**Background**
A group of back-therapy clinics treats patients whose deep trunk muscles are weak. Its therapists need a lumbar spine rehabilitation robot. It holds a standing patient by the legs and pelvis and tips the whole body, so that the weight of the free trunk loads the back from any side. It must test as well as train.

**Goals**
- Take patients up to 150 kg and from 1.55 to 1.95 m tall. Count the whole weight at the pelvis, which lies 0.85 to 1.05 m above the soles.
- Tip from upright to level at 6°/s, and change the loaded side by up to 180° either way, at 12°/s.
- Follow hips that differ by 100 mm in width.
- Support the chest 0.38 to 0.53 m above the pelvis, whichever way the patient faces. Measure the push fore-and-aft and sideways, and show it to the patient.
- Hold 1,500 N on any one closure at the pelvis, and 1,000 N forward, sideways or down on the chest support.

**Constraints**
- 30 machines a year.
- The bay is 1.8 m wide and 2.5 m deep, including the patient's whole swing, under a 2.7 m ceiling.
- The machine stands free, without floor bolts, and weighs at most 550 kg.
- No rise on the way in may exceed 220 mm.
- Supply is a 230 V socket, at most 1 kW.
- If the mains fails, the patient must be upright within 30 s. With no power at all, one therapist must manage it by hand within 5 minutes.
- The machine must not tip a patient who is not securely held. A stop button must be within the therapist's reach.
- The therapist's console is a 10-inch netbook, 260 × 168 × 22 mm, with its sockets on the left edge.
- Use is indoors, with daily wiping down.

---

Heights are above the floor with the machine upright.

**1. Two axes that fit the bay**
Loading the back from any side needs two rotations. Two crossed tilt axes would do it, but a 1.95 m patient's head lies 1,545 mm from the tilt axis and would sweep a 3.1 m circle. The bay is 2.5 m deep. So I tilt one way only, head forward, and turn the patient about the body's long axis inside the tilting part. The depth is then 1,623 mm ahead, where the raised feedback screen swings furthest, plus 670 mm behind, where the drum under the patient's feet swings.

**2. Axis height**
The tilt axis is at 780 mm. With the patient level, the feedback screen hangs up to 660 mm below it and clears the floor by 120 mm. An axis 150 mm lower would put the screen into the floor.

**3. Two pillars and a cradle**
One side pillar would carry about 400 kg at a 485 mm overhang, nearly 2 kN m. Two side frames share it at about 2 kN each. Between them hangs a cradle of two 120 × 20 mm S355 arms, joined by hangers and a seat plate. It turns in 22211 spherical roller bearings. Both bearings locate endways, because the arms are springy and would otherwise draw the tilt drive inward.

**4. Tilt drive: 1,120 N m through a sloping shaft**
The worst case is level, with the clamps at the top and the weight put at the middle of the back pad: 150 × 9.81 × 0.728 = 1,071 N m. The moving parts bring it to an estimated 1,120 N m.
- A 28:1 worm box and a 50:1 cycloidal reducer give 1,400:1. The motor then needs 1,120 / 1,400 = 0.8 N m, or about 1.3 N m at 60% efficiency. It gives 1.9 N m, and turns at 1,400 rpm for 6°/s.
- The worm box gives 22 N m plus losses, against 39 N m rated. The reducer is rated at 1,400 N m.
- A reducer bolted to the pillar would act as a third bearing on a shaft that slopes under load. Mine rides on the trunnion, and an arm with a rubber bush 280 mm out takes the torque: 1,120 / 0.28 = 4.0 kN, against 12 kN.
- Reducer and worm box stack to 128 mm inside a 140 mm pillar, which keeps the machine 1,619 mm wide with its shelf.

**5. Turn drive under the feet**
A crossed roller bearing of 210 × 380 mm carries the turntable. The patient asks for 150 × 9.81 × 0.089 = 131 N m, and the column behind brings this to an estimated 310 N m. A 17-tooth pinion on a 102-tooth gear multiplies by six, so the gearbox gives 52 N m of its 120. At 250:1 the motor gives 0.21 N m plus losses, of its 0.64, and turns at 3,000 rpm for 12°/s. The drive lies in the drum and puts the mat at 375 mm. A fixed step at 182 mm splits the climb into 182 and 193 mm.

**6. One carriage for both clamp levels**
Pelvis and thigh clamps rise together on a steel spine, 160 × 80 × 8 mm, with two size 25 rails. The patient puts 1,472 × 688 / 220 / 2 = 2.3 kN on each upper block, against 26.5 kN. A self-locking 6 kN actuator moves the carriage 300 mm. Even with the patient hanging on it the load is about 240 × 9.81 = 2.4 kN. Moving parts keep 25 mm from its tube, for fingers.

**7. Gates that only tighten**
A patient lying on one gate puts 150 × 9.81 = 1,472 N on it. At 147 mm from the hinge, 1,500 N makes 221 N m, or about 12 kN on a pawl at 18 mm radius. Pawl tooth and notches are therefore 42CrMo4. The gate clicks shut in 12° steps and opens only while its lever is pulled. The pelvis arms slide 60 mm a side on PTFE strips, and a pin locks them every 15 mm, so they need no other knob.

**8. A closed ring for the chest**
A bar would have to be moved at every turn, while a padded ring stands all round the patient. It adjusts by 200 mm in 40 mm steps on a rail, with a gas spring bearing its weight. A 1,000 N load down on its front puts 1,000 × 0.84 / 0.085 = 9.9 kN on each rail block, against 26.5 kN. An aluminium block behind the ring carries strain gauges: on thin webs for the push fore and aft, and on its neck for the push sideways.

**9. Getting the patient back up**
A 48 V battery unit follows the motor supply and brings the patient upright in 90 / 6 = 15 s. If that fails too, a crank on the worm's second end needs 350 turns, while a sprung knob holds the brake open. A switch sees the crank before it grips and takes the power off the drives. The safety relay lets the tilt leave upright only with all four pawls home and all four gate pads pressed, and stops it when a pawl lifts. The key switch bridges this only for moves towards upright.

**10. Making 30 a year**
- Frames, cradle, carriage and mast: laser-cut and sawn steel, welded. Seats for the main bearings, the column's rails and the trunnions are machined after welding, which removes the distortion.
- Most covers: 5052 sheet, cut, folded or rolled. Turntable, hinges and shelf: 6061 plate.
- Trunnions, spindles and pinion: 42CrMo4, turned.
- Cable ducts: printed PA12, since they follow the arm's curve.
- Pads: routed foam with a sprayed vinyl skin that wipes clean, most on screwed plywood backs.
- Bought: motors, gear units, bearings, rails, actuator, gas spring, switchgear.

**11. Cables across two moving axes**
Mains stays in the left pillar. Motor and signal cables pass the hollow right trunnion, run down a duct on the arm and enter the drum. A slip ring feeds the column, and a hanging loop inside the spine follows the carriage.

**12. Assembly and service**
1. Build the cradle with bearing, gear and turn drive.
2. Screw the right frame to the base, slide the cradle in, then add the left frame.
3. Fit torque plates, pillar walls, tilt drive, stops and limit switches.
4. Wire the pillars, screw the shelf to the right cover from inside, then close them.
5. Fit step, turntable, column and carriage.
6. Add pads, arms and gates, then mast and ring.

For service, the pillar covers come off by screws that face the machine's middle, and the drum floor from below.

**13. Check against the brief**
- 150 kg: met by calculation for drives, rails and actuator, but missed in the room for heavy thighs; the welded structure is to be tested. Pelvis height: met, 0.80 to 1.10 m.
- Tilt and turn, range and speed: met by calculation.
- Hip width: met, 120 mm. Chest support: met in height, 0.35 to 0.55 m above the pelvis, but missed in reach, since the padding stands clear of the chest on every side: 0.61 m ahead of the back pad's face, 0.20 m behind it and 0.81 m apart across. Pads that slide in from the ring's front, sides and rear must close the gaps; what they add to the gas spring's load has to be worked out.
- Force measurement and display: provided, but missed for the chest until those pads carry its push to the ring; calibration to be tested with them.
- 1,500 N on a gate and 1,000 N on the chest pads: to be tested on the whole load path, ring included.
- Bay: met, 1.62 × 2.29 m. Ceiling: met, 2.40 m at the screen's highest point.
- Free standing: met by estimate. The patient tips with 150 × (728 − 410) = 48 kg m, and the standing base alone holds about 194 × 410 = 80 kg m.
- Mass: estimated at 400 to 450 kg, to be weighed.
- Rises: met, 193 mm at most. Supply: met, 900 W of the 1 kW, since one 600 W unit feeds everything and the rest is for losses.
- Upright on battery: 15 s, to be tested under load. By hand: about 3 minutes at two turns a second, to be tested.
- Patient securely held: interlock provided, to be proved. Stop button: met, with two in one stop circuit. The one on the left pillar is within reach beside the patient but 1.4 m from the netbook, so a second stands on a lug of the shelf, 50 mm from the netbook's right edge. Netbook: met, in a milled bay with a pocket for its plugs.
- 30 a year: no piece needs a mould. Daily wiping: to be tested on the sprayed skins.

Weak spots that remain:
- The lock's lug lies unpadded inside each thigh pocket and leaves 140 mm beside the knee pad. It must be padded, as at the hip, which leaves about 125 mm. A heavy patient's thigh can measure 700 mm round, or 220 mm across, so the thigh arms must also stand wider and their gates grow longer. By how much has to be worked out, and large thighs need a fitting trial.
- Sprayed foam will wear sooner than upholstery.
- The ring is closed, so taller patients must duck under it to get in: fully raised, its padding is 1.81 m above the step, where they pass below it. A handrail on each side of the step must steady them, placed clear of the swing; its fixing, and its distance from the patient's arms as they swing past, have to be worked out.
- The worm box's sizes must be confirmed with its supplier before ordering.

You won't find the chest pads, the wider thigh pockets with their padded lugs or the handrails in the model that follows. All three must be built in before the machine is released for patients.

design.py (build123d, millimetres) builds the pieces and their assembly, and ends with product, the parts list, where each made piece names the folder of its shop programs. Its other words: bodies: what moves as one, the first standing still; joins: how the copies of a body hold; joints: a tree, each at 0 in the pose drawn; stops: copies that meet at the end of a range; couples: gears, screws, belts and cables; springs: their two ends; cables: drawn only; order: each copy with the way it comes from, and how far; show: about six seconds of the product at work; carries: the load of its use; yearly: how many are made in a year; spec: the ratings, loads, sizes and flows of such a product; turn: leaves its place by turning; drives: what moves each axis; tools: tool points with their payload; unit: two parts of one bought reducer or screw; tolerances: datums, sizes and fits that matter, by piece. Part 1 of 7:

FILE: design.py
"""A two-axis tilt robot that tests and trains the muscles of the lumbar spine.

Heights are above the floor with the machine upright; x runs from pillar to pillar, y to the rear.
"""

import math
from collections import namedtuple
from functools import cache

from build123d import *


X, Y, Z = Vector(1, 0, 0), Vector(0, 1, 0), Vector(0, 0, 1)
UP = (Align.CENTER, Align.CENTER, Align.MIN)
DOWN = (Align.CENTER, Align.CENTER, Align.MAX)

# A folded or rolled section: its outside face starts at a point and runs through straight legs
# and left turns (angle, outside radius); the metal lies to the left.
Fold = namedtuple("Fold", "t start heading legs plane", defaults=[Plane.XY])


def sin(angle):
    return math.sin(math.radians(angle))


def cos(angle):
    return math.cos(math.radians(angle))


def tan(angle):
    return math.tan(math.radians(angle))


def asin(value):
    return math.degrees(math.asin(value))


def polar(radius, angle, centre=(0, 0)):
    return centre[0] + radius * cos(angle), centre[1] + radius * sin(angle)


def pairs(*points):
    """Each point and its twin at the negative of its first coordinate."""
    return [(s * p[0], *p[1:]) for p in points for s in (1, -1)]


def grid(a, b):
    return pairs((a / 2, b / 2), (a / 2, -b / 2))


def circle(radius, count, first=0):
    return [polar(radius, first + k * 360 / count) for k in range(count)]


def face_x(x, points, way=1):
    """Places on a face square to x, from (y, z); each one's own z points out of the face."""
    return [Plane((x, y, z), z_dir=way * X).location for y, z in points]


def face_y(y, points, way=1):
    return [Plane((x, y, z), z_dir=way * Y).location for x, z in points]


def face_z(z, points, way=1):
    return [Plane((x, y, z), z_dir=way * Z).location for x, y in points]


def radial(radius, angle, z=0):
    return Plane((*polar(radius, angle), z), x_dir=-Z, z_dir=(*polar(1, angle), 0)).location


def within(frames, places):
    return [frame * place for frame in frames for place in places]


# ---------------------------------------------------------------- axes and pose
AXIS_Z = 780
TILT, TILT_RANGE = 10, 90  # head forward from upright
TURN = -20
LIFT_DOWN, LIFT_UP = 180, 120
MAST_STROKE, MAST_PITCH = 200, 40
GATE_SHUT, GATE_SWING = -24, 100
ARM_STROKE, ARM_PITCH = 60, 15  # each pelvis arm, outward
PATIENT_KG, GATE_LOAD, RING_LOAD = 150, 1500, 1000  # loads in N

SWING = Pos(0, 0, AXIS_Z) * Rot(TILT, 0, 0) * Pos(0, 0, -AXIS_Z)
TABLE = SWING * Rot(0, 0, TURN)
BOTH = [Location(), Rot(0, 0, 180)]  # right side, left side

# ---------------------------------------------------------------- screws; those in the drives and on all that tilts are set with medium thread lock
PITCH = {3: 0.5, 4: 0.7, 5: 0.8, 6: 1, 8: 1.25, 10: 1.5, 12: 1.75, 14: 2, 16: 2, 20: 2.5, 22: 1.5}
CLEAR = {3: 3.4, 4: 4.5, 5: 5.5, 6: 6.6, 8: 9, 10: 11, 12: 13.5}
SEAT = {6: 11, 8: 15, 10: 18, 12: 20}  # counterbores
CAP = {3: (5.5, 2.5), 4: (7, 3), 5: (8.5, 4), 6: (10, 5), 8: (13, 6), 10: (16, 8), 12: (18, 10)}  # ISO 4762 head, key
BUTTON = {3: (5.7, 1.65, 2), 4: (7.6, 2.2, 2.5), 5: (9.5, 2.75, 3), 6: (10.5, 3.3, 4), 8: (14, 4.4, 5)}  # ISO 7380 head, height, key
SUNK = 2.24  # ISO 10642 head over thread
LEAD_IN, PILOT_PLAY = 0.5, 0.12
EDGE_BREAK, OPEN_CUT = 0.3, 100  # edges that a hand meets; in sheet, outlines and cut-outs longer than this, as screws and fittings cover the rest
SKIM = 1  # milled off a seat after welding
DOWEL, DOWEL_SLIP, DOWEL_PRESS = 0.01, 0.02, -0.02  # an m6 dowel and its reamed holes, over the nominal size

# ---------------------------------------------------------------- side frames
FRAME_IN, FRAME_OUT, CHEEK_T = 455, 515, 3
FRAME_CROWN, FRAME_SIDE, FRAME_SLOPE = 75, 1900, 35
FRAME_X = (FRAME_IN + FRAME_OUT) / 2
PAD_T, PAD_L, PAD_Y = 6, 60, 350
FRAME_CENTRE = polar(FRAME_CROWN - FRAME_SIDE, FRAME_SLOPE, (0, AXIS_Z))
FRAME_RISE = asin((PAD_T - FRAME_CENTRE[1]) / FRAME_SIDE)
FRAME_FOOT = polar(FRAME_SIDE, FRAME_RISE, FRAME_CENTRE)
FRAME_LEG = (FRAME_SLOPE - FRAME_RISE, FRAME_SIDE)
FRAME_RIM = Fold(CHEEK_T, FRAME_FOOT, 90 + FRAME_RISE, [FRAME_LEG, (180 - 2 * FRAME_SLOPE, FRAME_CROWN), FRAME_LEG], Plane.YZ)
FRAME_GAP = FRAME_OUT - FRAME_IN - 2 * CHEEK_T
WINDOW_SILL, WINDOW_APEX, WINDOW_ANGLE, WINDOW_R, WINDOW_T = 230, 645, 25, 16, 2
WINDOW_FLAT = (WINDOW_APEX - WINDOW_SILL) * tan(WINDOW_ANGLE) - WINDOW_R / tan(45 - WINDOW_ANGLE / 2)
WINDOW_SIDE = WINDOW_FLAT / sin(WINDOW_ANGLE)
WINDOW_CORNER = (90 + WINDOW_ANGLE, WINDOW_R + WINDOW_T)
SEAM = 1  # root gap of the weld
WINDOW_RIM = Fold(WINDOW_T, (SEAM / 2, WINDOW_SILL - WINDOW_T), 0, [WINDOW_FLAT - SEAM / 2, WINDOW_CORNER, WINDOW_SIDE, (180 - 2 * WINDOW_ANGLE, WINDOW_R + WINDOW_T), WINDOW_SIDE, WINDOW_CORNER, WINDOW_FLAT - SEAM / 2], Plane.YZ)
SOLE_T, SOLE_L = 5, 760
BOSS_D, BOSS_PLAY = 25, 0.3
RAIL_BOLTS = pairs((75, 70), (215, 70))
TORQUE_BOLTS = pairs((100, 625), (150, 510))
FRAME_CABLE, PILLAR_CABLE, CABLE_HOLE = (330, 75), (160, 400), 32
SILL_T, SILL_L, SILL_Z = 12, 700, (10, 115)
TRIM_SCREW_Z = 45

# spherical roller bearings of ISO 15 series 22 in welded housings, bored after welding: both locate, so that the cradle's arms, which spring, can't draw the tilt drive inward
BEARING_D, BEARING_RACE, BEARING_OD, BEARING_B, BEARING_X = 55, 75, 100, 25, 461
HOUSING_D, HOUSING_BORE, HOUSING_PILOT, PILOT_H = 135, 91, 125, 5
SNAP_RING, SNAP_GROOVE = (3.4, 2.5), (101.9, 2.65)  # SB 100
TORQUE_T, TORQUE_W, TORQUE_Z, TORQUE_KNEE, TORQUE_TOP = 10, 380, (470, 860), 652, 290
WALL_SCREWS = pairs((125, 840), (70, 505))

# ---------------------------------------------------------------- base frame and step
RAIL_T, RAIL_L, BASE_Z = 12, 750, (25, 125)
RAIL_X = FRAME_IN - RAIL_T
CROSS_W, CROSS_WALL, CROSS_Y = 50, 4, (-350, FRAME_CABLE[0])
GUSSET, GUSSET_T, GUSSET_Z, GUSSET_HOLE = 80, 10, 45, 35
STEP_X, STEP_Y, STEP_BOW, STEP_REAR = 447, -490, 890, -20
DECK_Z, DECK_T, MAT_T, SKIRT_T, SKIRT_Z = 174, 4, 4, 2, 8
STEP_ANGLE = asin(STEP_X / STEP_BOW)
STEP_CENTRE = (0, STEP_Y + STEP_BOW * cos(STEP_ANGLE))
STEP_SKIRT = Fold(SKIRT_T, (-STEP_X, STEP_Y), -STEP_ANGLE, [(2 * STEP_ANGLE, STEP_BOW)])
WELL_R, WELL_Z = 293, 130
WELL_END = asin(-STEP_REAR / WELL_R)
STEP_WELL = Fold(SKIRT_T, polar(WELL_R + SKIRT_T, 180 + WELL_END), 270 + WELL_END, [(180 - 2 * WELL_END, WELL_R + SKIRT_T)])
DECK_POSTS = pairs((130, CROSS_Y[0]), (390, CROSS_Y[0]))
STEP_LEGS, STEP_LEG, GLIDE_H = pairs((200, -530), (325, -60)), 30, 20
KEY_HOLE = 12  # in the mat, over each deck screw
CRANK_Z, CRANK_L, CRANK_THROW, CRANK_D, CRANK_CLIPS, CLIP_LUG = 112, 220, 90, 16, (50, 170), 17  # the rescue crank, behind the base

# ---------------------------------------------------------------- pillars
PILLAR_IN, PILLAR_W, PILLAR_Z = FRAME_OUT + TORQUE_T, 140, (226, 982)
PILLAR_NOSE, PILLAR_REAR, PILLAR_SHOULDER, PILLAR_BACK = -290, 255, 150, 2700
SHELL_T, RIM_T, WALL_T, WALL_PLAY = 2, 3, 6, 0.5
PILLAR_X, WALL_X = PILLAR_IN + PILLAR_W / 2, PILLAR_IN + WALL_T
BACK_CENTRE = (PILLAR_REAR - PILLAR_BACK, PILLAR_Z[1] - PILLAR_SHOULDER)
BACK_ANGLE = asin((BACK_CENTRE[1] - PILLAR_Z[0]) / PILLAR_BACK)
PILLAR_HEEL = polar(PILLAR_BACK, -BACK_ANGLE, BACK_CENTRE)
PILLAR_RIM = Fold(RIM_T, PILLAR_HEEL, 90 - BACK_ANGLE, [(BACK_ANGLE, PILLAR_BACK), (90, PILLAR_SHOULDER), PILLAR_REAR - PILLAR_SHOULDER - PILLAR_NOSE + PILLAR_W / 2], Plane.YZ)
PILLAR_SHELL = Fold(SHELL_T, (PILLAR_IN, PILLAR_NOSE), 270, [(180, PILLAR_W / 2), PILLAR_REAR - PILLAR_NOSE])
LUG_W, LUG_L, LUG_T, LUG_HOLE = 20, 38, 10, 27
LUGS = [((-170, PILLAR_Z[1] - RIM_T), 270), ((70, PILLAR_Z[1] - RIM_T), 270), (polar(PILLAR_BACK - RIM_T, -1, BACK_CENTRE), 179), ((-100, PILLAR_Z[0] + RIM_T), 90), ((100, PILLAR_Z[0] + RIM_T), 90)]
COVER_SCREWS = [polar(LUG_HOLE, angle, root) for root, angle in LUGS]
VENTS, VENT_PITCH, VENT_W, VENT_L = 14, 12, 5, 80
PANEL_HOLE = 22.3  # IEC 60947-5-1
STOP_BUTTON_Y, LAMP, KEY_SWITCH = -290, (-226, 944), (-226, 897)
INLET_CUT, INLET_SCREWS, CORD_END = (27.5, 47.5), 40, 560  # IEC 60320 C14
INLET, COVER_STUD, RELEASE = (Plane((-PILLAR_X, *polar(PILLAR_BACK, a, BACK_CENTRE)), x_dir=-X, z_dir=(0, *polar(1, a))).location for a in (-11, -9.5, -1.3))
EARTH_STUD, FRAME_BOND, EARTH_WASHER_T = (105, 300), (110, 500), 0.6
RELEASE_BODY, RELEASE_KNOB = (30, 7, 18), (32, 26)  # pulled, it holds the tilt brake open for the crank; it springs back

# switchgear on the pillar walls, as (width, height, depth) and (y, z)
Unit = namedtuple("Unit", "size at")
TRANSFORMER = Unit((140, 140, 80), (-205, 325))
SUPPLY_48 = Unit((124, 225, 41), (-220, 740))
BACKUP = Unit((140, 150, 60), (-40, 355))
SUPPLY_24 = Unit((60, 80, 35), (-108, 555))
TILT_DRIVER = Unit((97, 150, 35), (-225, 515))
CONTACTORS = [Unit((45, 58, 60), (175, z)) for z in (700, 600)]
SAFETY_RELAY = Unit((68, 100, 85), (170, 850))
TURN_DRIVER = Unit((76, 118, 33), (-60, 380))
LIFT_DRIVER = Unit((76, 100, 33), (-200, 380))
CHARGER = Unit((50, 60, 30), (-215, 530))
FOOT_TERMINALS = Unit((26, 60, 24), (0, -50))
LEFT_UNITS = [TRANSFORMER, SUPPLY_48, BACKUP, SUPPLY_24, TILT_DRIVER, *CONTACTORS, SAFETY_RELAY]
RIGHT_UNITS = [TURN_DRIVER, LIFT_DRIVER, CHARGER]
FLANGE_T, FLANGE_L = 2.5, 11
BOARD_T, BOARD_LIFT = 1.6, 8
CONTROL_BOARD, CONTROL_HOLES, CONTROL_AT = (100, 150), grid(90, 140), (-238, 720)
CONTROL_PLUGS = {"supply": (35, -62), "tilt driver": (12, -62), "safety relay": (-12, -62), "turn driver": (-35, -62), "upper limit": (42, -38), "lower limit": (42, -22),
                 "column": (40, 0), "lift": (18, 0), "turn reader": (42, 30), "tilt reader": (33, 62), "netbook": (0, 62), "joystick": (-33, 62), "backup": (22, -26), "stop button": (16, 62)}

# ---------------------------------------------------------------- shelf and netbook
SHELF_TURN, SHELF_Z, SHELF_H, SHELF_FLOOR, SHELF_CORNER = 42, 992, 36, 6, 8
SHELF_U, SHELF_V, SHELF_RAIL, SHELF_BAY = (-32, 276), (-238, 32), 21, -62
PIVOT_D, PIVOT_BORE, PIVOT_SCREWS = 64, 14, circle(22, 3, 90)
BACKING_T, BACKING_R, BACKING_L = 8, 63, 90
USB_SOCKET, USB_BODY, CHARGER_HOLE = (PILLAR_X, -180), (30, 6, 36), (PILLAR_X + 36, -180)  # behind the shelf
SHELF_STOP, STOP_LUG, STOP_WELL, STOP_BODY = (302, -120), 30, (40, 6), (29.5, 11, 28)  # a lug beside the netbook carries the console's stop button, over a well for its nut
LEAD_BUSH, STOP_LEAD = 18, 4  # that button's lead shares the charger's hole, so far beside its lead
SHELF = Pos(PILLAR_X, PILLAR_NOSE, SHELF_Z) * Rot(0, 0, SHELF_TURN)
NETBOOK, NETBOOK_V, LID_H, LID_LEAN = (260, 168, 22), -74, 178, 19
PLUG_ROOM, PLUG_WALL = (-72, -152), 4  # a pocket in the left rail, beside the netbook's sockets
NETBOOK_PORTS, PORT_DEPTH, USB_TONGUE, DC_BARREL = (-54, -24), 9, (12, 4.5), 5.5  # USB A and a barrel jack of IEC 60130-10

# ---------------------------------------------------------------- tilt drive
RIGHT = Plane((PILLAR_IN, 0, AXIS_Z), x_dir=Y, z_dir=X).location
LEFT = Rot(0, 0, 180) * RIGHT
# the reducer rides on the trunnion; only an arm with a rubber bush keeps its case from turning
REDUCER_D, REDUCER_BODY, REDUCER_L, REDUCER_FLANGE, REDUCER_RATIO = 230, 190, 64, (8, 24), 50
REDUCER_SCREWS = circle(105, 12, 15)
REDUCER_ROOM, REDUCER_ROOM_TOP = REDUCER_D + 10, TORQUE_Z[1] - 10  # in the left wall, where the torque plate covers it: the case rocks with the trunnion
REACTION, REACTION_T, REACTION_EYE = (0, -280), 20, 90
REACTION_BUSH, REACTION_Z = (25, 60, 40), 14
REACTION_EYE_BORE = REACTION_BUSH[1] - 0.04
WORM_L, WORM_OFFSET, WORM_NECK, WORM_RATIO = 64, 44.6, 90, 28  # the slim type VF 44, which is 64 over its hub
WORM_SCREWS, WORM_SINK = [(37, 37), (37, -37), (-14, 48), (-14, -48)], 7
TILT_MOTOR = LEFT * Plane((-WORM_OFFSET, -WORM_NECK, REDUCER_L + WORM_L / 2), x_dir=-Z, z_dir=-Y).location
RESCUE_WAY, RESCUE_HOLE = (-PILLAR_IN - REDUCER_L - WORM_L / 2, WORM_OFFSET), 20  # over the worm's upper end
RESCUE_TUBE, RESCUE_Z = (30, 4), AXIS_Z + 78  # leads the crank onto it
CRANK_SWITCH = 25  # over the tube's lower end: it sees the crank's shank before the socket grips, and takes the power off the drives
Motor = namedtuple("Motor", "frame length shaft key pilot body brake flange")
TILT_SERVO, TURN_SERVO = Motor(60, 125, 14, 5, 50, 56, 76, 7), Motor(60, 80, 14, 5, 50, 56, 56, 7)
BRAKE_L, ENCODER_L, SHAFT_L, TAIL_D, RELEASE_LEVER = 30, 20, 30, 12, 40
OUTPUT_D, OUTPUT_Z, INPUT_D, WORM_D, WHEEL_HUB = 90, (-28, 59), 18, 19, 40
LEVER_X, LEVER_T, LEVER_R, LEVER_W, LEVER_HUB = 539.5, 25, 205, 40, 50
STOP_ANGLE, STOP_R = TILT_RANGE / 2 + 2, 135  # the lever meets a buffer, and nearly one degree later the block itself
BUFFER_D, BUFFER_H, BUFFER_PROUD, BUFFER_POCKET, STOP_BLOCK = 30, 20, 2, 34, (60, 70, 50)
STOPS = [Rot(0, 0, s * STOP_ANGLE) * Pos(s * (LEVER_W / 2 + BUFFER_PROUD), -STOP_R, 0) * Rot(0, 0, 90 - 90 * s) for s in (1, -1)]
STOP_BOLTS = [(40, v) for v in (22, -22)]
BUFFER_AT = [(0, LEVER_X + LEVER_T / 2 - PILLAR_IN)]
PROX, PROX_HOLES = (26, 14, 7), pairs((8, 0))
# The lever comes at each limit switch head-on: 10.6 off at the end of the range, 6 off (the switching point, set by two nuts) 1.4 degrees further, and LIMIT_GAP off at the buffer
LIMIT_R, LIMIT_GAP, LIMIT_SWITCH, LIMIT_NOSE = 190, 4, (12, 35), 14
LIMIT_ANGLE_BAR, LIMIT_SCREWS, LIMIT_Z = (40, 5, 30), [(-8, 8), (-8, -8)], BUFFER_AT[0][1] - WALL_T
LIMITS = [Rot(0, 0, s * STOP_ANGLE) * Pos(s * (LEVER_W / 2 + LIMIT_GAP), -LIMIT_R, WALL_T) * Rot(0, 0, 90 - 90 * s) for s in (1, -1)]
READER, READER_HOLES = (35, 22, 7), pairs((13, 3))
TILT_RING_D, TILT_RING_T, READER_GAP = 102, 10, 0.8
TILT_READER = Pos(0, TILT_RING_D / 2 + READER_GAP + READER[1] / 2, WALL_T)

# ---------------------------------------------------------------- cradle
ARM_OUT, ARM_T, ARM_W, ARM_R, ARM_KNEE, ARM_BEND, ARM_TAIL = 413, 20, 120, 640, 640, 32, 125
ARM_START = polar(-ARM_TAIL, 90 - ARM_BEND, polar(ARM_R, -ARM_BEND, (ARM_OUT - ARM_R, ARM_KNEE)))
CRADLE_ARM = Fold(ARM_T, ARM_START, 90 - ARM_BEND, [ARM_TAIL, (ARM_BEND, ARM_R), AXIS_Z + ARM_W / 2 - ARM_KNEE], Plane.XZ)
HUB_X, HUB_SEAT = ARM_OUT - SKIM, ARM_W / 2 + 2
HUB = Plane((HUB_X, 0, AXIS_Z), x_dir=Y, z_dir=X).location
HUB_L, HUB_CIRCLE, HUB_BORE, HUB_SLOT = 40, 47, 25, (28, 22)
HUB_SCREWS = [polar(HUB_CIRCLE, 30 * k - 90) for k in (1, 3, 4, 6, 8, 9, 11)]
HUB_DOWELS, HUB_DOWEL, HUB_DOWEL_IN = [polar(HUB_CIRCLE, 30 * k - 90) for k in (2, 5, 7, 10)], 12, 12  # they carry the whole torque
STUB_D, STUB_PLAY, STUB_X = 55, 0.04, (492, 572)
KEY_W, KEY_H, KEY_DEPTH, KEY_X = 16, 10, 6, (500, 570)  # DIN 6885
KEYWAY, LEVER_BORE = 4.3, STUB_D + 0.02
DRAW_SCREW_L, DRAW_SCREW_IN, HUB_PLUG = 110, 11, (SEAT[12], 12)  # draws the reducer's output onto the end of the left trunnion
DRAW_SEAT = STUB_X[1] + DRAW_SCREW_IN - DRAW_SCREW_L - HUB_X
DUCT_W, DUCT_H, DUCT_WALL, DUCT_EDGE, DUCT_SPLIT, DUCT_TOP = 104, 12, 2, 12, 12, 760
HANGER_X, HANGER_T, HANGER_W, WEDGE_Z = 200, 20, 200, (203, 283)
HANGER_MIDDLE = HANGER_X + HANGER_T / 2
HANGER_SCREWS, HANGER_DOWELS = grid(2 * HANGER_MIDDLE, 168) + grid(2 * HANGER_MIDDLE, 124), sorted(grid(2 * HANGER_MIDDLE, 60), reverse=True)
TIE_D, TIES = 14, pairs((38, 171))  # two bars keep the hangers from spreading
DRUM_R, DRUM_T, DRUM_Z = 255, 1.5, (160, 349)
DRUM_SEAM, DRUM_NOTCH = 67.5, 14.5
DRUM_SHELL = Fold(DRUM_T, polar(DRUM_R, DRUM_SEAM), DRUM_SEAM + 90, [(359.9, DRUM_R)])
SEAT_R = DRUM_R - DRUM_T - 0.2
SEAT_Z, SEAT_T, SEAT_BORE, SEAT_RECESS, FLOOR_T = 324, 15, 316, 2, 2
SEAT_FIXTURE = grid(330, 330)
RIM_ANGLES, RIM_SCREW_Z = range(0, 360, 45), SEAT_Z + SEAT_T / 2
FLOOR_SCREWS = grid(2 * HANGER_MIDDLE, 104)

# ---------------------------------------------------------------- turn drive
SLEW_D, SLEW_OD, SLEW_B, SLEW_PITCH, SLEW_SINK = 210, 380, 40, 297, 13
SLEW_TOP = SEAT_Z + SEAT_RECESS
SLEW_INNER, SLEW_OUTER = circle(120, 16), circle(175, 16, 11.25)
MODULE, GEAR_TEETH, PINION_TEETH, BACKLASH = 3, 102, 17, 0.15
GEAR_Z, GEAR_FACE, GEAR_BORE, RING_HUB = 256, 20, 196, 276
GEAR_SCREWS, HOME_R = SLEW_INNER[::2], 136
PINION_Z, PINION_FACE, PINION_BORE = 253, 26, 25
PINION_KEY, PINION_KEYWAY = (8, 7, 22), (4, 3.3)  # DIN 6885; depths in shaft and hub
PINION_Y = MODULE * (GEAR_TEETH + PINION_TEETH) / 2
PINION_TURN = 90 + (90 - TURN) * GEAR_TEETH / PINION_TEETH
DRIVE_Z, DRIVE_T, DRIVE_POSTS = 240, 8, pairs((125, 180), (70, 220))
POST_SEATS, POST_PLAY = (4, 3), 0.05  # the posts stand in bored seats of both plates, which fix the centre distance
GEARBOX = Pos(0, PINION_Y, DRIVE_Z) * Rot(0, 0, 35)
GEARBOX_H, GEARBOX_L, GEARBOX_OFFSET, GEARBOX_PILOT, GEARBOX_RATIO = 64, 98, 42, 50, 250
GEARBOX_SCREWS = grid(60, 56)
TURN_MOTOR = GEARBOX * Plane((-GEARBOX_L, -GEARBOX_OFFSET, -GEARBOX_H / 2), x_dir=-Z, z_dir=-X).location
TURN_READER = Pos(0, 90, DRIVE_Z + DRIVE_T)
HOME_SWITCH = Rot(0, 0, -30) * Pos(0, HOME_R, DRIVE_Z + DRIVE_T)
SLIP_D, SLIP_Z, SLIP_STEM, SLIP_FLANGE, SLIP_SCREWS = 36, (238, 328), 20, (62, 3), circle(25, 3, 90)

# ---------------------------------------------------------------- turntable and column
TABLE_Z, TABLE_T, TABLE_MAT_T, TABLE_HOLE, TABLE_PILOT, SPIGOT = 352, 20, 3, 40, 200, 4
TABLE_TOP = TABLE_Z + TABLE_T
FOOT_T, FOOT_X, FOOT_Y, TONGUE_Y = 20, 126, (160, 264), -70
FOOT_TOP = TABLE_TOP + FOOT_T
FOOT_RELIEF = 16  # radius at each root of the tongue, behind the covers
FOOT_BOLTS = pairs((100, 182), (100, 214), (45, 146), (45, 30))
SPINE, SPINE_WALL, SPINE_Y, SPINE_TOP = (160, 80), 8, 208, 1095
SPINE_WINDOW, SPINE_WINDOWS = 90, range(570, 1000, 125)  # in the rear wall, for a hand on the harness
SPINE_CABLE, LARGE_BUSH, SMALL_BUSH, SCREEN_BUSH = (20, 412), 24, 14, 10
HARNESS_D, LOOP_R, LOOP_Z, CLIP_R, CLIP_ARM, CLIP_LEGS = 6, 60, 800, 5.3, 12.5, 1.8  # the harness's loop and its P-clip
CLIP_SCREW = (LOOP_R - CLIP_ARM, 1030)
# profile rail size 25 with flanged blocks
GUIDE_W, GUIDE_H, GUIDE_Z, GUIDE_PITCH, GUIDE_SINK = 23, 22, (470, 1090), 60, 9
GUIDE_X, RAIL_SEAT, SEAT_RUN_OUT = SPINE[0] / 2 - SKIM, (27, 440), 9
BLOCK_H, BLOCK_L, BLOCK_W, BLOCK_Z, BLOCK_HOLES = 36, 84, 70, (700, 920), grid(45, 57)
BLOCK_FACE, BLOCK_FLANGE, SHIM_T = 58, 14, 2  # each shim is chosen to suit the milled seats
COVER_T, COVER_R = 1.5, 3.5


def channel(t, half, front, rear, radius):
    """A U that is open to the front."""
    return Fold(t, (half, front), 90, [rear - front - radius, (90, radius), 2 * (half - radius), (90, radius), rear - front - radius])


FIXED_COVER, FIXED_TOP = channel(COVER_T, FOOT_X + COVER_T, FOOT_Y[0], FOOT_Y[1] + COVER_T, COVER_R), 780
FIXED_SCREWS = [(172, TABLE_TOP + 12)]
STAY, STAY_Y, STAY_Z = (10, 20, 60), 232, (425, 441)
FRONT_T, FRONT_W, FRONT_TOP = 2, 262, 765
FRONT_Y, FRONT_SCREWS = FOOT_Y[0] - FRONT_T, pairs((118, TABLE_TOP + 12))
NOSE_R, NOSE_Y, NOSE_TOP, NOSE_T, LID_T = 68, -82, 554, 2, 3
FOOT_HOUSING = Fold(NOSE_T, (-NOSE_R, FRONT_Y), 270, [FRONT_Y - NOSE_Y, (180, NOSE_R), FRONT_Y - NOSE_Y])
TONGUE_X, HOUSING_SCREW = NOSE_R - NOSE_T, (65, TABLE_TOP + 12)
LIFT_Y, LIFT_PIN_Z, LIFT_SHUT, LIFT_TUBE, LIFT_TOP, LIFT_ROD = 108, 418, 500, 40, 862, 25
LIFT_EYE_Z = LIFT_PIN_Z + LIFT_SHUT + LIFT_DOWN
LIFT_PIN, PIN_SLIP, PIN_LOOSE = 10.01, 10.02, 10.5  # 10 m6, and its holes in the actuator and the posts
# The rod carries the carriage on a load pin, so that what the carriage meets, on its way up or down, is felt apart from its own weight
LOAD_PIN, LOAD_PIN_HOLE, LOAD_HEAD, LOAD_LUG, LOAD_LUG_T = 12, 12.03, (20, 11), 20, 3
FINGER_GAP = 25  # ISO 13854, between the actuator's tube and what passes it
PISTON_D, PISTON_L, PISTON_Z, LIFT_MOTOR = 32, 45, 500, (56, 50)
POST_X, POST = 45.5, (35, 50)
POST_SCREWS, LID_SCREW = pairs((15, 0)), 17
BAR_D, BAR_Z, BAR_X, BAR_R, BAR_END, GRIP_D = 30, 525, 180, 84, -95, 38
BAR_BORE, BAR_DOWEL = BAR_D + 0.05, (12, 55)  # a dowel, reamed through post and bar together, bears a patient who steps on the bar's end
BAR_ROOT = POST_X - POST[0] / 2

# ---------------------------------------------------------------- carriage and head box
CARRIAGE_T, CARRIAGE_FRONT, CARRIAGE_REAR, CARRIAGE_Z = 8, 164, 262, (650, 1428)
CARRIAGE_X = GUIDE_X + BLOCK_H + SHIM_T - SKIM + CARRIAGE_T
BLOCK_SEAT, BLOCK_SINK = (80, 80), 4  # length and depth of each milled seat
BED_Y = CARRIAGE_REAR - SKIM  # the milled bed of the pelvis arms and the mast's blocks
CARRIAGE = channel(CARRIAGE_T, CARRIAGE_X, CARRIAGE_FRONT, CARRIAGE_REAR, 20)
RIB_T, RIB_Z = 5, (1303, 1385)  # behind the mast's blocks
WING_X, WING_HOLES = 120, [(142, 20), (142, -20)]  # the bed goes on to the sides of the head box
BED_X, BED_Z, BED_NOTCH = 158, (1261, 1424), (60, 1419)  # the bed ends where a long cutter clears the walls of the welded head box
APRON_SCREWS = pairs(*[(CARRIAGE_X - (CARRIAGE_T - SKIM) / 2, z) for z in BLOCK_Z])
BREAST_T, BREAST_Z, WAIST_X = 5, 975, 155
BREAST_Y = CARRIAGE_FRONT - BREAST_T
SLEEVE_Z, SLEEVE_GAP = (636, 1035), 8
SLEEVE = channel(COVER_T, CARRIAGE_X + SLEEVE_GAP + COVER_T, CARRIAGE_FRONT - COVER_T, 270, COVER_R)
SLEEVE_SCREWS = [(y, 1000) for y in (180, 232)]
COVER_GLIDE, GLIDE_SCREWS = (16, 4), [(240, z) for z in (648, 897)]
HEAD_X, HEAD_Z, HEAD_T, HEAD_REAR, BACK_T = 164, (1256, 1432), 4, 335, 12
BACK_Y, BACK_Z = HEAD_REAR - BACK_T, (HEAD_Z[0] + HEAD_T + 0.5, HEAD_Z[1] - HEAD_T - 0.5)
BACK_SHIM = 1  # at each side of the head back, chosen to suit the welded box
BACK_SCREWS = [(HEAD_REAR - BACK_T / 2, 1278 + 44 * k) for k in range(4)]
WAIST, WAIST_Z = channel(2, WAIST_X, CARRIAGE_FRONT, 322, 5), 1192
HEAD_CABLE, FLOOR_CABLE = (205, 1283), (82, 302)
KNEE_TUBE, KNEE_WALL, KNEE_Z, PEG_Z, PEG_D, PEG_END = (60, 80), 5, (LIFT_TOP + LIFT_DOWN + FINGER_GAP + 1, 1176), (1087, 1157), 25, -135
HEAD_BOARD, HEAD_HOLES, HEAD_BOARD_AT = (80, 110), grid(70, 100), (82, 1335)
HEAD_PLUGS = {"gate 1": (25, -43), "gate 3": (8, -43), "gate 4": (-8, -43), "gate 2": (-24, -43), "harness": (24, -29), "amplifier": (4, -29), "load pin": (-9, -29), "clamp 2": (-21, -29), "clamp 1": (-31, -29)}

# ---------------------------------------------------------------- clamps
PELVIS_Z, THIGH_Z, THIGH_FLARE = 1355, 1128, 9
PELVIS_HINGE, THIGH_HINGE = (211, -187), (239, -80)
BAND, SIDE_T, GATE_T = 115, 20, 15
SIDE_R = 3 * SIDE_T  # outside: plate this thick is bent over twice its thickness
BARREL_D, BODY_H, KNUCKLE_H, CAP_T, HINGE_GAP, MILL_R = 68, 56, 37.5, 4, 0.5, 6.5
KNUCKLE_Z = BODY_H / 2 + HINGE_GAP
SPINDLE_D, JOURNAL_D, BUSH_OD, BUSH_L, BUSH_FLANGE, BUSH_SINK = 35, 20, 39, 16, (47, 2), 1.6
CROSS_PIN_Z, STOP_PIN_R, LOCK_ANGLE, PLUG_ANGLE, LOCK_SEAT = 42, 28, 25, -39, 31
SWING_SLOT, SWING_PIN_ANGLE, SPOT_FACES = (6.4, 12), 45, (27, 16)
# Each gate ratchets shut against the patient and opens only while its lever is pulled; a switch sees the pawl fully home, and the last notch is meant for large thighs, though the pockets are still too narrow for the heaviest patient's
RATCHET, RATCHET_NECK = (38.6, 8), (32, 12)  # diameter and half length
NOTCH_ROOT, NOTCH_ANGLE, NOTCHES = 17, 60, range(GATE_SHUT, 49, 12)
PAWL_D, PAWL_PLAY, PAWL_TRAVEL, PAWL_TIP, STEM_D = 14, 0.08, 3.5, 0.3, 7
PAWL_GROOVE, PAWL_HEAD, PAWL_END = (1, 9), 17, 45  # outward from the lock's seat
LOCK_NOSE, LOCK_COLLAR, LOCK_STUD, LOCK_FLAT = (20, 11.4), (26, 16), (20, 38), 11.5
LOCK_SPRING, LOCK_SPRING_FREE, LOCK_SPRING_COILS = (0.9, 12, 10), 17, 3  # wire, outside, fitted length
LOCK_LEVER, LEVER_PIN, LEVER_PIN_Z = (48, 10, 14), (3, 10), 41.5
LEVER_SLOT = (LOCK_LEVER[1] + 0.2, PAWL_END - LOCK_LEVER[2] - 1)  # width and floor
SWITCH_GAP, SWITCH_L, LOCK_SET_R = 0.5, 26, 27
SIDE_FACE, SIDE_START, GATE_FACE, GATE_START = 1, 40, -25, -37
LOCK_LUG, LOCK_SCREWS = (20, 96), [(y, z) for y in (55, 83) for z in (14, -14)]
KNUCKLE_LUG, GATE_SCREW_X, GATE_SCREW_Z = (82, 18), -47, (34, 43.5, 53)
LUG_SCREW_X, LUG_SCREW_Z, LUG_SINK = -72, (37, 50.5), 6.5  # a second row, from the inside, takes the gate's moment
SIDE_REAR, SIDE_END = CARRIAGE_REAR + SIDE_T, 62
SIDE_SCREWS = [(x, z) for x in (74, 98) for z in (-40, 0, 40)]
# Each pelvis arm ends in a milled tongue, which slides on six PTFE strips in a guide in the head box; a plunger at the rear locks it
ARM_PLAY, ARM_GUIDE_X, ARM_GUIDE_T, ARM_GUIDE_H, ARM_GUIDE_R = 0.1, (37, 157), 30, 134, 8
TONGUE_H, TONGUE_ENDS, TONGUE_R, STRIP = 104, (38, 162), 4, (120, 20, 1.5)
ARM_GUIDE_SCREWS = [(x, z) for x in (50, 144) for z in (60, -60)]
PELVIS_REAR, ARM_STOP, ARM_LOCK_X = BED_Y + STRIP[2] + ARM_PLAY + SIDE_T, (50, 0), 134
TONGUE_REAR = PELVIS_REAR - SKIM
WAY_REAR, WAY_H, WING_H = TONGUE_REAR + ARM_PLAY + STRIP[2], TONGUE_H + 2 * (ARM_PLAY + STRIP[2]), ARM_GUIDE_H + 2
PELVIS, THIGH = Pos(*PELVIS_HINGE, 0), Pos(*THIGH_HINGE, 0) * Rot(0, 0, THIGH_FLARE)
PELVIS_LEVEL, THIGH_LEVEL = ([Pos(0, 0, z) * Rot(0, flip, 0) for flip in (0, 180)] for z in (PELVIS_Z, THIGH_Z))
HINGES = within(PELVIS_LEVEL, [PELVIS]) + within(THIGH_LEVEL, [THIGH])
ENDS = [Location(), Rot(180, 0, 0)]


def side_arm(hinge, flare, rear, end):
    x, y, _ = (hinge * Pos(SIDE_FACE, SIDE_START)).position
    length = (rear - SIDE_R * (1 - sin(flare)) - y) / cos(flare)
    return Fold(SIDE_T, (x, y), 90 + flare, [length, (90 - flare, SIDE_R), x - length * sin(flare) - SIDE_R * cos(flare) - end])


PELVIS_ARM, THIGH_ARM = side_arm(PELVIS, 0, PELVIS_REAR, TONGUE_ENDS[0]), side_arm(THIGH, THIGH_FLARE, SIDE_REAR, SIDE_END)
PELVIS_GATE_L = 153
THIGH_BOW, THIGH_R, THIGH_LEGS = 30, 105, (62, 47)
THIGH_TIP = polar(-THIGH_LEGS[0], -THIGH_BOW, polar(THIGH_R, 270 - THIGH_BOW, (GATE_START - THIGH_LEGS[1], GATE_FACE + THIGH_R)))
THIGH_GATE = Fold(GATE_T, THIGH_TIP, -THIGH_BOW, [THIGH_LEGS[0], (THIGH_BOW, THIGH_R), THIGH_LEGS[1]])
SENSOR_Y, SENSOR_OFFSET = (-116, -20), -4  # the sensors sit off the arm's neutral plane
Plunger = namedtuple("Plunger", "thread length stud across pin travel")
ARM_PLUNGER, MAST_PLUNGER = Plunger(16, 52, 8, 19, 10, 8), Plunger(16, 17, 8, 19, 10, 8)

# pads, as (width, height, thickness)
PAD_EDGE, PLY_T = 12, 12
BACK_PAD, BACK_PAD_Z = (326, 197, 70), 1388
BAND_PAD = BAND + 10
HIP_PAD, HIP_PAD_Y = (232, BAND_PAD, 34), -29
BELLY_PAD, BELLY_PAD_X = (126, BAND_PAD, 34), -147
SEAT_PAD, SEAT_PAD_Z = (330, 210, 108), 1075
SEAT_HOLLOW = LIFT_TUBE + 2 * FINGER_GAP, BREAST_Y - LIFT_Y + LIFT_TUBE / 2 + FINGER_GAP, LIFT_EYE_Z + 22  # width, depth and top of the room round the actuator
KNEE_PAD, KNEE_PAD_Z, KNEE_PAD_EDGE = (304, 232, 90), 1096, 20
THIGH_PAD_T, THIGH_PLY, THIGH_PLY_AT, THIGH_SCREWS = 20, (44, 92), 32, [(0, 33), (0, -33)]
BACK_PLY, HIP_PLY, BELLY_PLY, SEAT_PLY = (306, 120), (140, 87), (100, 87), (100, 170)
HIP_PLY_SHIFT, BACK_PLY_SHIFT, SEAT_PLY_X = 30, -20, 103
BACK_PAD_SCREWS = [(x, z + PELVIS_Z - BACK_PAD_Z - BACK_PLY_SHIFT) for x, z in pairs(*WING_HOLES)]
HIP_SCREWS, BELLY_SCREWS, SEAT_SCREWS = [(40, 30), (40, -30)], [(10, 30), (10, -30)], [(38, 70), (38, -70)]
PAD_SWITCH, PAD_GROOVE, PAD_LEAD = (24, 44, 1.5), (6, PLY_T + 4), 70  # under the foam of each gate's pad, it closes while the pad presses on the patient

# ---------------------------------------------------------------- mast, ring, screen and camera
MAST, MAST_WALL, MAST_Y, MAST_Z, MAST_LEAN = (100, 40), 3, 288, (1447, 1662), 20
MAST_L = (MAST_Z[1] - MAST_Z[0]) / cos(MAST_LEAN)
MAST_TOP_Y = MAST_Y + MAST_L * sin(MAST_LEAN)
MAST_FOOT, MAST_CABLE, MAST_OUTLET = (58, (260, 328)), (-30, 290), 190
# The mast's leg carries a size 25 profile rail, which runs in two blocks on the carriage; a gas spring bears the ring's weight
LEG, LEG_Z, LEG_RAIL_Z, MAST_BLOCK_Z = (70, 20), 1040, (1050, 1430), (1303, 1388)
LEG_Y = (BED_Y + BLOCK_H, BED_Y + BLOCK_H + LEG[1])
LEG_BEVEL, LEG_PLAY, BEAD_ROOM = 8, 2, 6  # the leg is welded to the foot right through, from both sides, and dressed flush under the rail
MAST_LOCK_AT, MAST_PIN, MAST_PIN_IN = (20, 1345), (8, 30), 18
GAS_AT, GAS_TUBE, GAS_ROD, GAS_LUG, GAS_LUG_Z = (-46, 309), (18, 335), (8, 317), (18, 8), 1085
MAST_STOP = (sum(LEG_Y) / 2, HEAD_Z[0] - MAST_STROKE - MAST_PIN[0] / 2)
CROWN_T, CROWN_END, CROWN_CABLE = 10, 593, (-24, 488)
BRACE_X, BRACE_T, BRACE_H, BRACE_END, BRACE_TOE = 39, 5, 75, 478, 6
CROWN_TOP = MAST_Z[1] + CROWN_T
RING_R, RING_Y, RING_Z, RING_TUBE, RING_WALL, RING_FOAM = 443, -114, 1705, 40, 2, 72
RING = Pos(0, RING_Y, RING_Z)
YOKE_L, YOKE_W, YOKE_H, YOKE_SCREWS, YOKE_BORE = 120, 40, 50, grid(105, 30), 16  # the bar that closes the hoop
RING_GAP = asin(YOKE_L / 2 / RING_R)  # between each end of the hoop and the middle
YOKE_Y = RING_R * cos(RING_GAP)
FORCE_NECK, FORCE_FOOT, FORCE_SCREWS, FORCE_DOWELS = 32, (86, 420, 478), pairs((31, 432), (31, 466)), pairs((31, 449))
FORCE_Y, FORCE_BAR, FORCE_RELIEF, FORCE_SINK = RING_Y + YOKE_Y + YOKE_W / 2, (124, 50), 2, 13
FORCE_WINDOW, FORCE_WEB, GAUGE_X = (16, 44), 5, (24, 36)  # the webs bear a patient who hangs on the ring's front at half their yield
REAR_PAD_L = 126
CLAMP_D, CLAMP_L, CLAMP_FLAT, CLAMP_Y, CLAMP_BUSH = 68, 150, 22, 3 - RING_R, (12, 2.5)
CLAMP_ANGLES = (-7, 7)
CLAMP_SCREWS = [polar(RING_R, 270 + a) for a in CLAMP_ANGLES]
BRACKET_T, BRACKET_W, BRACKET_L, BRACKET_R, BRACKET_LEAN, BRACKET_FOOT = 5, 64, 179, 13, 24, (CLAMP_Y - 12, 35)
BRACKET_KNEE = polar(BRACKET_R, 180 + BRACKET_LEAN, (BRACKET_FOOT[0], CLAMP_FLAT + BRACKET_R))
BRACKET = Fold(BRACKET_T, polar(BRACKET_L, 90 + BRACKET_LEAN, BRACKET_KNEE), 270 + BRACKET_LEAN, [BRACKET_L, (90 - BRACKET_LEAN, BRACKET_R), BRACKET_FOOT[1]], Plane.YZ)
TONGUE = Plane((0, *polar(BRACKET_L - 48, 90 + BRACKET_LEAN, BRACKET_KNEE)), x_dir=X, z_dir=(0, *polar(1, 180 + BRACKET_LEAN))).location
SCREEN, SCREEN_HUMP, SCREEN_RISE, SCREEN_SCREWS = (172, 165, 14), 18, 10, pairs((10, -23), (26, -23))
CAMERA_POST, CAMERA_Y, CAMERA_Z, TIE_Z = (30, 25), 508, 1871, 1778
CAMERA_POST_SCREWS = pairs((8, CAMERA_Y))
AMPLIFIER = Unit((56, 60, 56), (0, 560))


# ================================================================ features that many pieces share
def stations(fold):
    """Place and heading at the start of each leg, and at the end."""
    at, heading = fold.start, fold.heading
    found = [(at, heading)]
    for leg in fold.legs:
        if isinstance(leg, tuple):
            at = polar(leg[1], heading + leg[0] - 90, polar(leg[1], heading + 90, at))
            heading += leg[0]
        else:
            at = polar(leg, heading, at)
        found.append((at, heading))
    return found


def section(fold, outer=0, inner=None):
    """The sketch of a fold; outer and inner give a layer beside it, measured from its outside face."""
    inner = fold.t if inner is None else inner
    marks = stations(fold)
    with BuildSketch(fold.plane) as sketch:
        with BuildLine():
            for depth in (outer, inner):
                for leg, (a, ha), (b, hb) in zip(fold.legs, marks, marks[1:]):
                    ends = polar(depth, ha + 90, a), polar(depth, hb + 90, b)
                    if isinstance(leg, tuple):
                        ThreePointArc(ends[0], polar(leg[1] - depth, (ha + hb) / 2 - 90, polar(leg[1], ha + 90, a)), ends[1])
                    else:
                        Line(*ends)
            for at, heading in (marks[0], marks[-1]):
                Line(polar(outer, heading + 90, at), polar(inner, heading + 90, at))
        make_face()
    return sketch.sketch


def sweep_fold(fold, low, high, mode=Mode.ADD, **layer):
    way = fold.plane.z_dir
    extrude(section(fold, **layer).moved(Location(way * low)), high - low, dir=way, mode=mode)


@cache
def round_body(*profile):
    """A solid about z from (diameter, z) corners."""
    with BuildPart() as body:
        with BuildSketch(Plane.XZ):
            with BuildLine():
                Polyline(*[(d / 2, z) for d, z in profile], close=True)
            make_face()
        revolve(axis=Axis.Z)
    return body.part


def cut(places, *profile):
    tool = round_body((0, 0), *profile)
    with Locations(*places):
        add(tool, mode=Mode.SUBTRACT)


def holes(places, d, depth):
    cut(places, (d, 0), (d, -depth), (0, -depth))


def drilled(places, d, depth):
    cut(places, (d, 0), (d, -depth), (0, -depth - 0.3 * d))


def tapped(places, size, reach):
    """Blind threads for screws that reach so far in."""
    core, thread = size - PITCH[size], round(reach + 1.6 * PITCH[size], 1)
    floor = round(thread + 1.7 * PITCH[size], 1)
    cut(places, (size, 0), (size, -thread), (core, -thread), (core, -floor), (0, -floor - 0.3 * core))


def countersunk(places, size, depth, head=SUNK):
    d = CLEAR[size]
    cut(places, (head * size, 0), (d, (d - head * size) / 2), (d, -depth), (0, -depth))


def counterbored(places, size, depth, sink):
    cut(places, (SEAT[size], 0), (SEAT[size], -sink), (CLEAR[size], -sink), (CLEAR[size], -depth), (0, -depth))


def block(x, y, z, mode=Mode.ADD):
    """A box between pairs of limits."""
    with Locations((sum(x) / 2, sum(y) / 2, sum(z) / 2)):
        Box(abs(x[1] - x[0]), abs(y[1] - y[0]), abs(z[1] - z[0]), mode=mode)


def span(half, middle=0):
    return middle - half, middle + half


def rounds(part, *circles):
    """The circular edges about z of the given (diameter, z)."""
    return [e for e in part.edges().filter_by(GeomType.CIRCLE) for d, z in circles if abs(2 * e.radius - d) < 0.01 and (e.arc_center - Vector(0, 0, z)).length < 0.01]


def upright_edges(part, points):
    return [part.edges().filter_by(Axis.Z).sort_by(lambda e: math.dist(tuple(e.center())[:2], p))[0] for p in points]


def cut_edges(part, t):
    """Where the two sides of a sheet of that thickness meet its outline and its cut-outs."""
    sides = [f for f in part.faces() if 2 * f.area > t * sum(e.length for e in f.edges())]
    edges = [e for f in sides for wire in f.wires() if wire.length > OPEN_CUT for e in wire.edges()]
    return [e for e in edges if edges.count(e) == 1]

def spur_outline(teeth):
    """Involute teeth of 20 degrees, the first one on +x."""
    pitch = MODULE * teeth / 2
    base, tip, root = pitch * cos(20), pitch + MODULE, pitch - 1.25 * MODULE

    def half(radius):
        roll = math.acos(min(base / radius, 1))
        return math.degrees((math.pi * MODULE / 2 - BACKLASH) / (2 * pitch) + tan(20) - math.radians(20) - math.tan(roll) + roll)

    low = max(base, root)
    with BuildSketch() as outline:
        with BuildLine():
            for k in range(teeth):
                a, b = k * 360 / teeth, (k + 1) * 360 / teeth
                for s in (-1, 1):
                    ThreePointArc(*[polar(r, a + s * half(r)) for r in (low, (low + tip) / 2, tip)])
                    if low > root:
                        Line(polar(root, a + s * half(low)), polar(low, a + s * half(low)))
                ThreePointArc(polar(tip, a - half(tip)), polar(tip, a), polar(tip, a + half(tip)))
                Line(polar(root, a + half(low)), polar(root, b - half(low)))
        make_face()
    return outline.sketch


def unit_holes(unit):
    w, h, _ = unit.size
    return grid(w - 24, h + FLANGE_L) if w > 70 else [(0, s * (h + FLANGE_L) / 2) for s in (1, -1)]


def rail_holes(ends):
    return [(0, z) for z in range(ends[0] + 10, ends[1], GUIDE_PITCH)]


def on_wall(at, side):
    """A place on the inside of a pillar's wall: its x along the wall, its y up."""
    return Plane((side * WALL_X, *at), x_dir=side * Y, z_dir=side * X).location


def motor_holes(motor):
    return circle(motor.frame / 2 + 5, 4, 45)


# ================================================================ base frame and step
@cache
def make_cross_member():
    with BuildPart() as member:
        with BuildSketch(Plane.YZ):
            RectangleRounded(CROSS_W, BASE_Z[1] - BASE_Z[0], 2 * CROSS_WALL)
            RectangleRounded(CROSS_W - 2 * CROSS_WALL, BASE_Z[1] - BASE_Z[0] - 2 * CROSS_WALL, CROSS_WALL, mode=Mode.SUBTRACT)
        extrude(amount=RAIL_X, both=True)
        holes(face_y(CROSS_W / 2, [(x, CRANK_Z - CLIP_LUG - sum(BASE_Z) / 2) for x in CRANK_CLIPS]), 4, CROSS_WALL)
    return member.part


@cache
def make_side_rail():
    with BuildPart() as rail:
        block((0, RAIL_T), span(RAIL_L / 2), BASE_Z)
        holes(face_x(RAIL_T, RAIL_BOLTS), CLEAR[12], RAIL_T)
        holes(face_x(RAIL_T, [FRAME_CABLE]), CABLE_HOLE, RAIL_T)
        chamfer(cut_edges(rail, RAIL_T), EDGE_BREAK)
    return rail.part


@cache
def make_gusset():
    with BuildPart() as gusset:
        with BuildSketch():
            Polygon((0, 0), (GUSSET, 0), (GUSSET, 30), (30, GUSSET), (0, GUSSET), align=None)
        extrude(amount=GUSSET_T)
        holes(face_z(GUSSET_T, [(GUSSET_HOLE, GUSSET_HOLE)]), 16, GUSSET_T)
    return gusset.part


@cache
def make_deck_post():
    height = DECK_Z - BASE_Z[1]
    with BuildPart() as post:
        Cylinder(BOSS_D / 2, height, align=UP)
        tapped(face_z(height, [(0, 0)]), 5, 12)
    return post.part


def step_outline(inset):
    with BuildSketch() as outline:
        with Locations(STEP_CENTRE):
            Circle(STEP_BOW - inset)
        with Locations((0, STEP_REAR - inset)):
            Rectangle(2 * (STEP_X - inset), STEP_BOW, align=(Align.CENTER, Align.MAX), mode=Mode.INTERSECT)
        Circle(WELL_R + inset, mode=Mode.SUBTRACT)
    return outline.sketch


def make_step_deck():
    with BuildPart() as deck:
        extrude(step_outline(0), DECK_T)
        countersunk(face_z(DECK_T, DECK_POSTS), 5, DECK_T)
        chamfer(cut_edges(deck, DECK_T), EDGE_BREAK)
    return deck.part


def make_step_mat():
    with BuildPart() as mat:
        extrude(step_outline(SKIRT_T), MAT_T)
        holes(face_z(MAT_T, DECK_POSTS), KEY_HOLE, MAT_T)
    return mat.part


def make_step_skirt():
    with BuildPart() as skirt:
        sweep_fold(STEP_SKIRT, SKIRT_Z, DECK_Z)
        chamfer(cut_edges(skirt, SKIRT_T), EDGE_BREAK)
    return skirt.part


@cache
def make_step_side():
    front, knee = STEP_Y + SKIRT_T * cos(STEP_ANGLE), -RAIL_L / 2 - 2
    with BuildPart() as side:
        with BuildSketch(Plane.YZ):
            Polygon((front, SKIRT_Z), (knee, SKIRT_Z), (knee, BASE_Z[1]), (STEP_REAR, BASE_Z[1]), (STEP_REAR, DECK_Z), (front, DECK_Z), align=None)
        extrude(amount=SKIRT_T)
        chamfer(cut_edges(side, SKIRT_T), EDGE_BREAK)
    return side.part


def make_step_well():
    with BuildPart() as well:
        sweep_fold(STEP_WELL, WELL_Z, DECK_Z)
        chamfer(cut_edges(well, SKIRT_T), EDGE_BREAK)
    return well.part


@cache
def make_step_leg():
    with BuildPart() as leg:
        with BuildSketch():
            RectangleRounded(STEP_LEG, STEP_LEG, 2 * CHEEK_T)
            RectangleRounded(STEP_LEG - 2 * CHEEK_T, STEP_LEG - 2 * CHEEK_T, CHEEK_T, mode=Mode.SUBTRACT)
        extrude(amount=DECK_Z - GLIDE_H)
    return leg.part


@cache
def make_floor_pad():
    with BuildPart() as pad:
        with BuildSketch():
            RectangleRounded(FRAME_OUT - FRAME_IN, PAD_L, 3)
        extrude(amount=PAD_T)
    return pad.part


# ================================================================ side frames
def cheek(bosses, cable):
    corner = polar(FRAME_CROWN, FRAME_SLOPE, (0, AXIS_Z))
    belly = polar(FRAME_SIDE, (FRAME_SLOPE + FRAME_RISE) / 2, FRAME_CENTRE)
    with BuildPart() as plate:
        with BuildSketch(Plane.YZ):
            with BuildLine():
                for s in (1, -1):
                    ThreePointArc(*[(s * y, z) for y, z in (FRAME_FOOT, belly, corner)])
                ThreePointArc(corner, (0, AXIS_Z + FRAME_CROWN), (-corner[0], corner[1]))
                Line(*pairs(FRAME_FOOT))
            make_face()
        extrude(amount=CHEEK_T, dir=X)
        with BuildSketch(Plane.YZ) as window:
            Polygon(*pairs(((WINDOW_APEX - WINDOW_SILL) * tan(WINDOW_ANGLE), WINDOW_SILL)), (0, WINDOW_APEX), align=None)
            fillet(window.vertices(), WINDOW_R)
        extrude(amount=CHEEK_T, both=True, mode=Mode.SUBTRACT)
        holes(face_x(CHEEK_T, [(0, AXIS_Z)]), HOUSING_D + BOSS_PLAY, CHEEK_T)
        holes(face_x(CHEEK_T, bosses), BOSS_D + BOSS_PLAY, CHEEK_T)
        holes(face_x(CHEEK_T, [cable]), CABLE_HOLE, CHEEK_T)
        chamfer(cut_edges(plate, CHEEK_T), EDGE_BREAK)
    return plate.part


@cache
def make_inner_cheek():
    return cheek(RAIL_BOLTS, FRAME_CABLE)


@cache
def make_outer_cheek():
    return cheek(RAIL_BOLTS + TORQUE_BOLTS, PILLAR_CABLE)


def trim_screws():
    """The button heads low on a frame's front and rear edge, about the rim's middle."""
    angle = asin((TRIM_SCREW_Z - FRAME_CENTRE[1]) / FRAME_SIDE)
    place = Plane((0, *polar(FRAME_SIDE, angle, FRAME_CENTRE)), z_dir=(0, *polar(1, angle))).location
    return within(BOTH, [place])


@cache
def make_frame_rim():
    with BuildPart() as rim:
        sweep_fold(FRAME_RIM, *span(FRAME_GAP / 2))
        holes(trim_screws(), 6, CHEEK_T + 1)  # vents for welding, plugged by screws
        chamfer(cut_edges(rim, CHEEK_T), EDGE_BREAK)
    return rim.part


@cache
def make_window_rim():
    with BuildPart() as rim:
        sweep_fold(WINDOW_RIM, *span(FRAME_GAP / 2))
    return rim.part


@cache
def make_frame_sole():
    with BuildPart() as sole:
        Box(FRAME_GAP, SOLE_L, SOLE_T, align=UP)
    return sole.part


def frame_boss(length):
    with BuildPart() as boss:
        Cylinder(BOSS_D / 2, length, align=UP)
        chamfer(boss.edges().filter_by(GeomType.CIRCLE), LEAD_IN)
        holes(face_z(length, [(0, 0)]), 12, length)
    return boss.part


@cache
def make_rail_boss():
    return frame_boss(FRAME_OUT - FRAME_IN)


@cache
def make_torque_boss():
    return frame_boss(FRAME_OUT - FRAME_IN - CHEEK_T)


@cache
def make_bearing_housing():
    length, shoulder = FRAME_OUT - FRAME_IN, BEARING_X - FRAME_IN
    groove, top = shoulder + BEARING_B, length + PILOT_H - 0.5
    floor, width = SNAP_GROOVE
    with BuildPart() as housing:
        add(round_body((HOUSING_BORE, 0), (HOUSING_D, 0), (HOUSING_D, length), (HOUSING_PILOT - PILOT_PLAY, length), (HOUSING_PILOT - PILOT_PLAY, top), (BEARING_OD, top),
                       (BEARING_OD, groove + width), (floor, groove + width), (floor, groove), (BEARING_OD, groove), (BEARING_OD, shoulder), (HOUSING_BORE, shoulder)))
        chamfer(rounds(housing, (BEARING_OD, top), (HOUSING_PILOT - PILOT_PLAY, top), (HOUSING_BORE, 0), (HOUSING_D, 0)), 1)
        chamfer(rounds(housing, (HOUSING_D, length)), 2)  # for the weld, which is dressed flush
    return housing.part


@cache
def make_sill():
    with BuildPart() as sill:
        block((0, SILL_T), span(SILL_L / 2), SILL_Z)
        countersunk(face_x(SILL_T, RAIL_BOLTS[2:]), 12, SILL_T)
        chamfer(cut_edges(sill, SILL_T), EDGE_BREAK)
    return sill.part


@cache
def make_torque_plate():
    low, high = (z - AXIS_Z for z in TORQUE_Z)
    with BuildPart() as plate:
        with BuildSketch() as outline:
            Polygon(*[(s * y / 2, z) for s, way in ((1, 1), (-1, -1)) for y, z in [(TORQUE_W, low), (TORQUE_W, TORQUE_KNEE - AXIS_Z), (TORQUE_TOP, high)][::way]], align=None)
            fillet(outline.vertices(), 20)
            Circle(HOUSING_PILOT / 2, mode=Mode.SUBTRACT)
        extrude(amount=-TORQUE_T)
        chamfer([e for e in cut_edges(plate, TORQUE_T) if e not in rounds(plate, (HOUSING_PILOT, -TORQUE_T))], EDGE_BREAK)
        chamfer(rounds(plate, (HOUSING_PILOT, -TORQUE_T)), LEAD_IN)
        holes(face_z(0, [(y, z - AXIS_Z) for y, z in TORQUE_BOLTS]), CLEAR[12], TORQUE_T)
        holes(face_z(0, [(y, z - AXIS_Z) for y, z in WALL_SCREWS]), 6, TORQUE_T)
        holes(face_z(0, [(-FRAME_BOND[0], FRAME_BOND[1] - AXIS_Z)]), 5, TORQUE_T)
        holes(face_z(0, [REACTION]), BOSS_D + BOSS_PLAY, TORQUE_T)
        holes(within(STOPS, face_z(0, STOP_BOLTS)), 10, TORQUE_T)
    return plate.part


def make_reaction_pin():
    d, _, length = REACTION_BUSH
    journal, groove = d - 0.04, REACTION_Z + length
    with BuildPart() as pin:
        add(round_body((0, -TORQUE_T), (BOSS_D, -TORQUE_T), (BOSS_D, 0), (40, 0), (40, REACTION_Z), (journal, REACTION_Z), (journal, groove), (23.9, groove), (23.9, groove + 1.3),
                       (journal, groove + 1.3), (journal, groove + 4), (0, groove + 4)))  # groove to DIN 471
        chamfer(rounds(pin, (BOSS_D, -TORQUE_T), (journal, groove + 4)), LEAD_IN)
    return pin.part
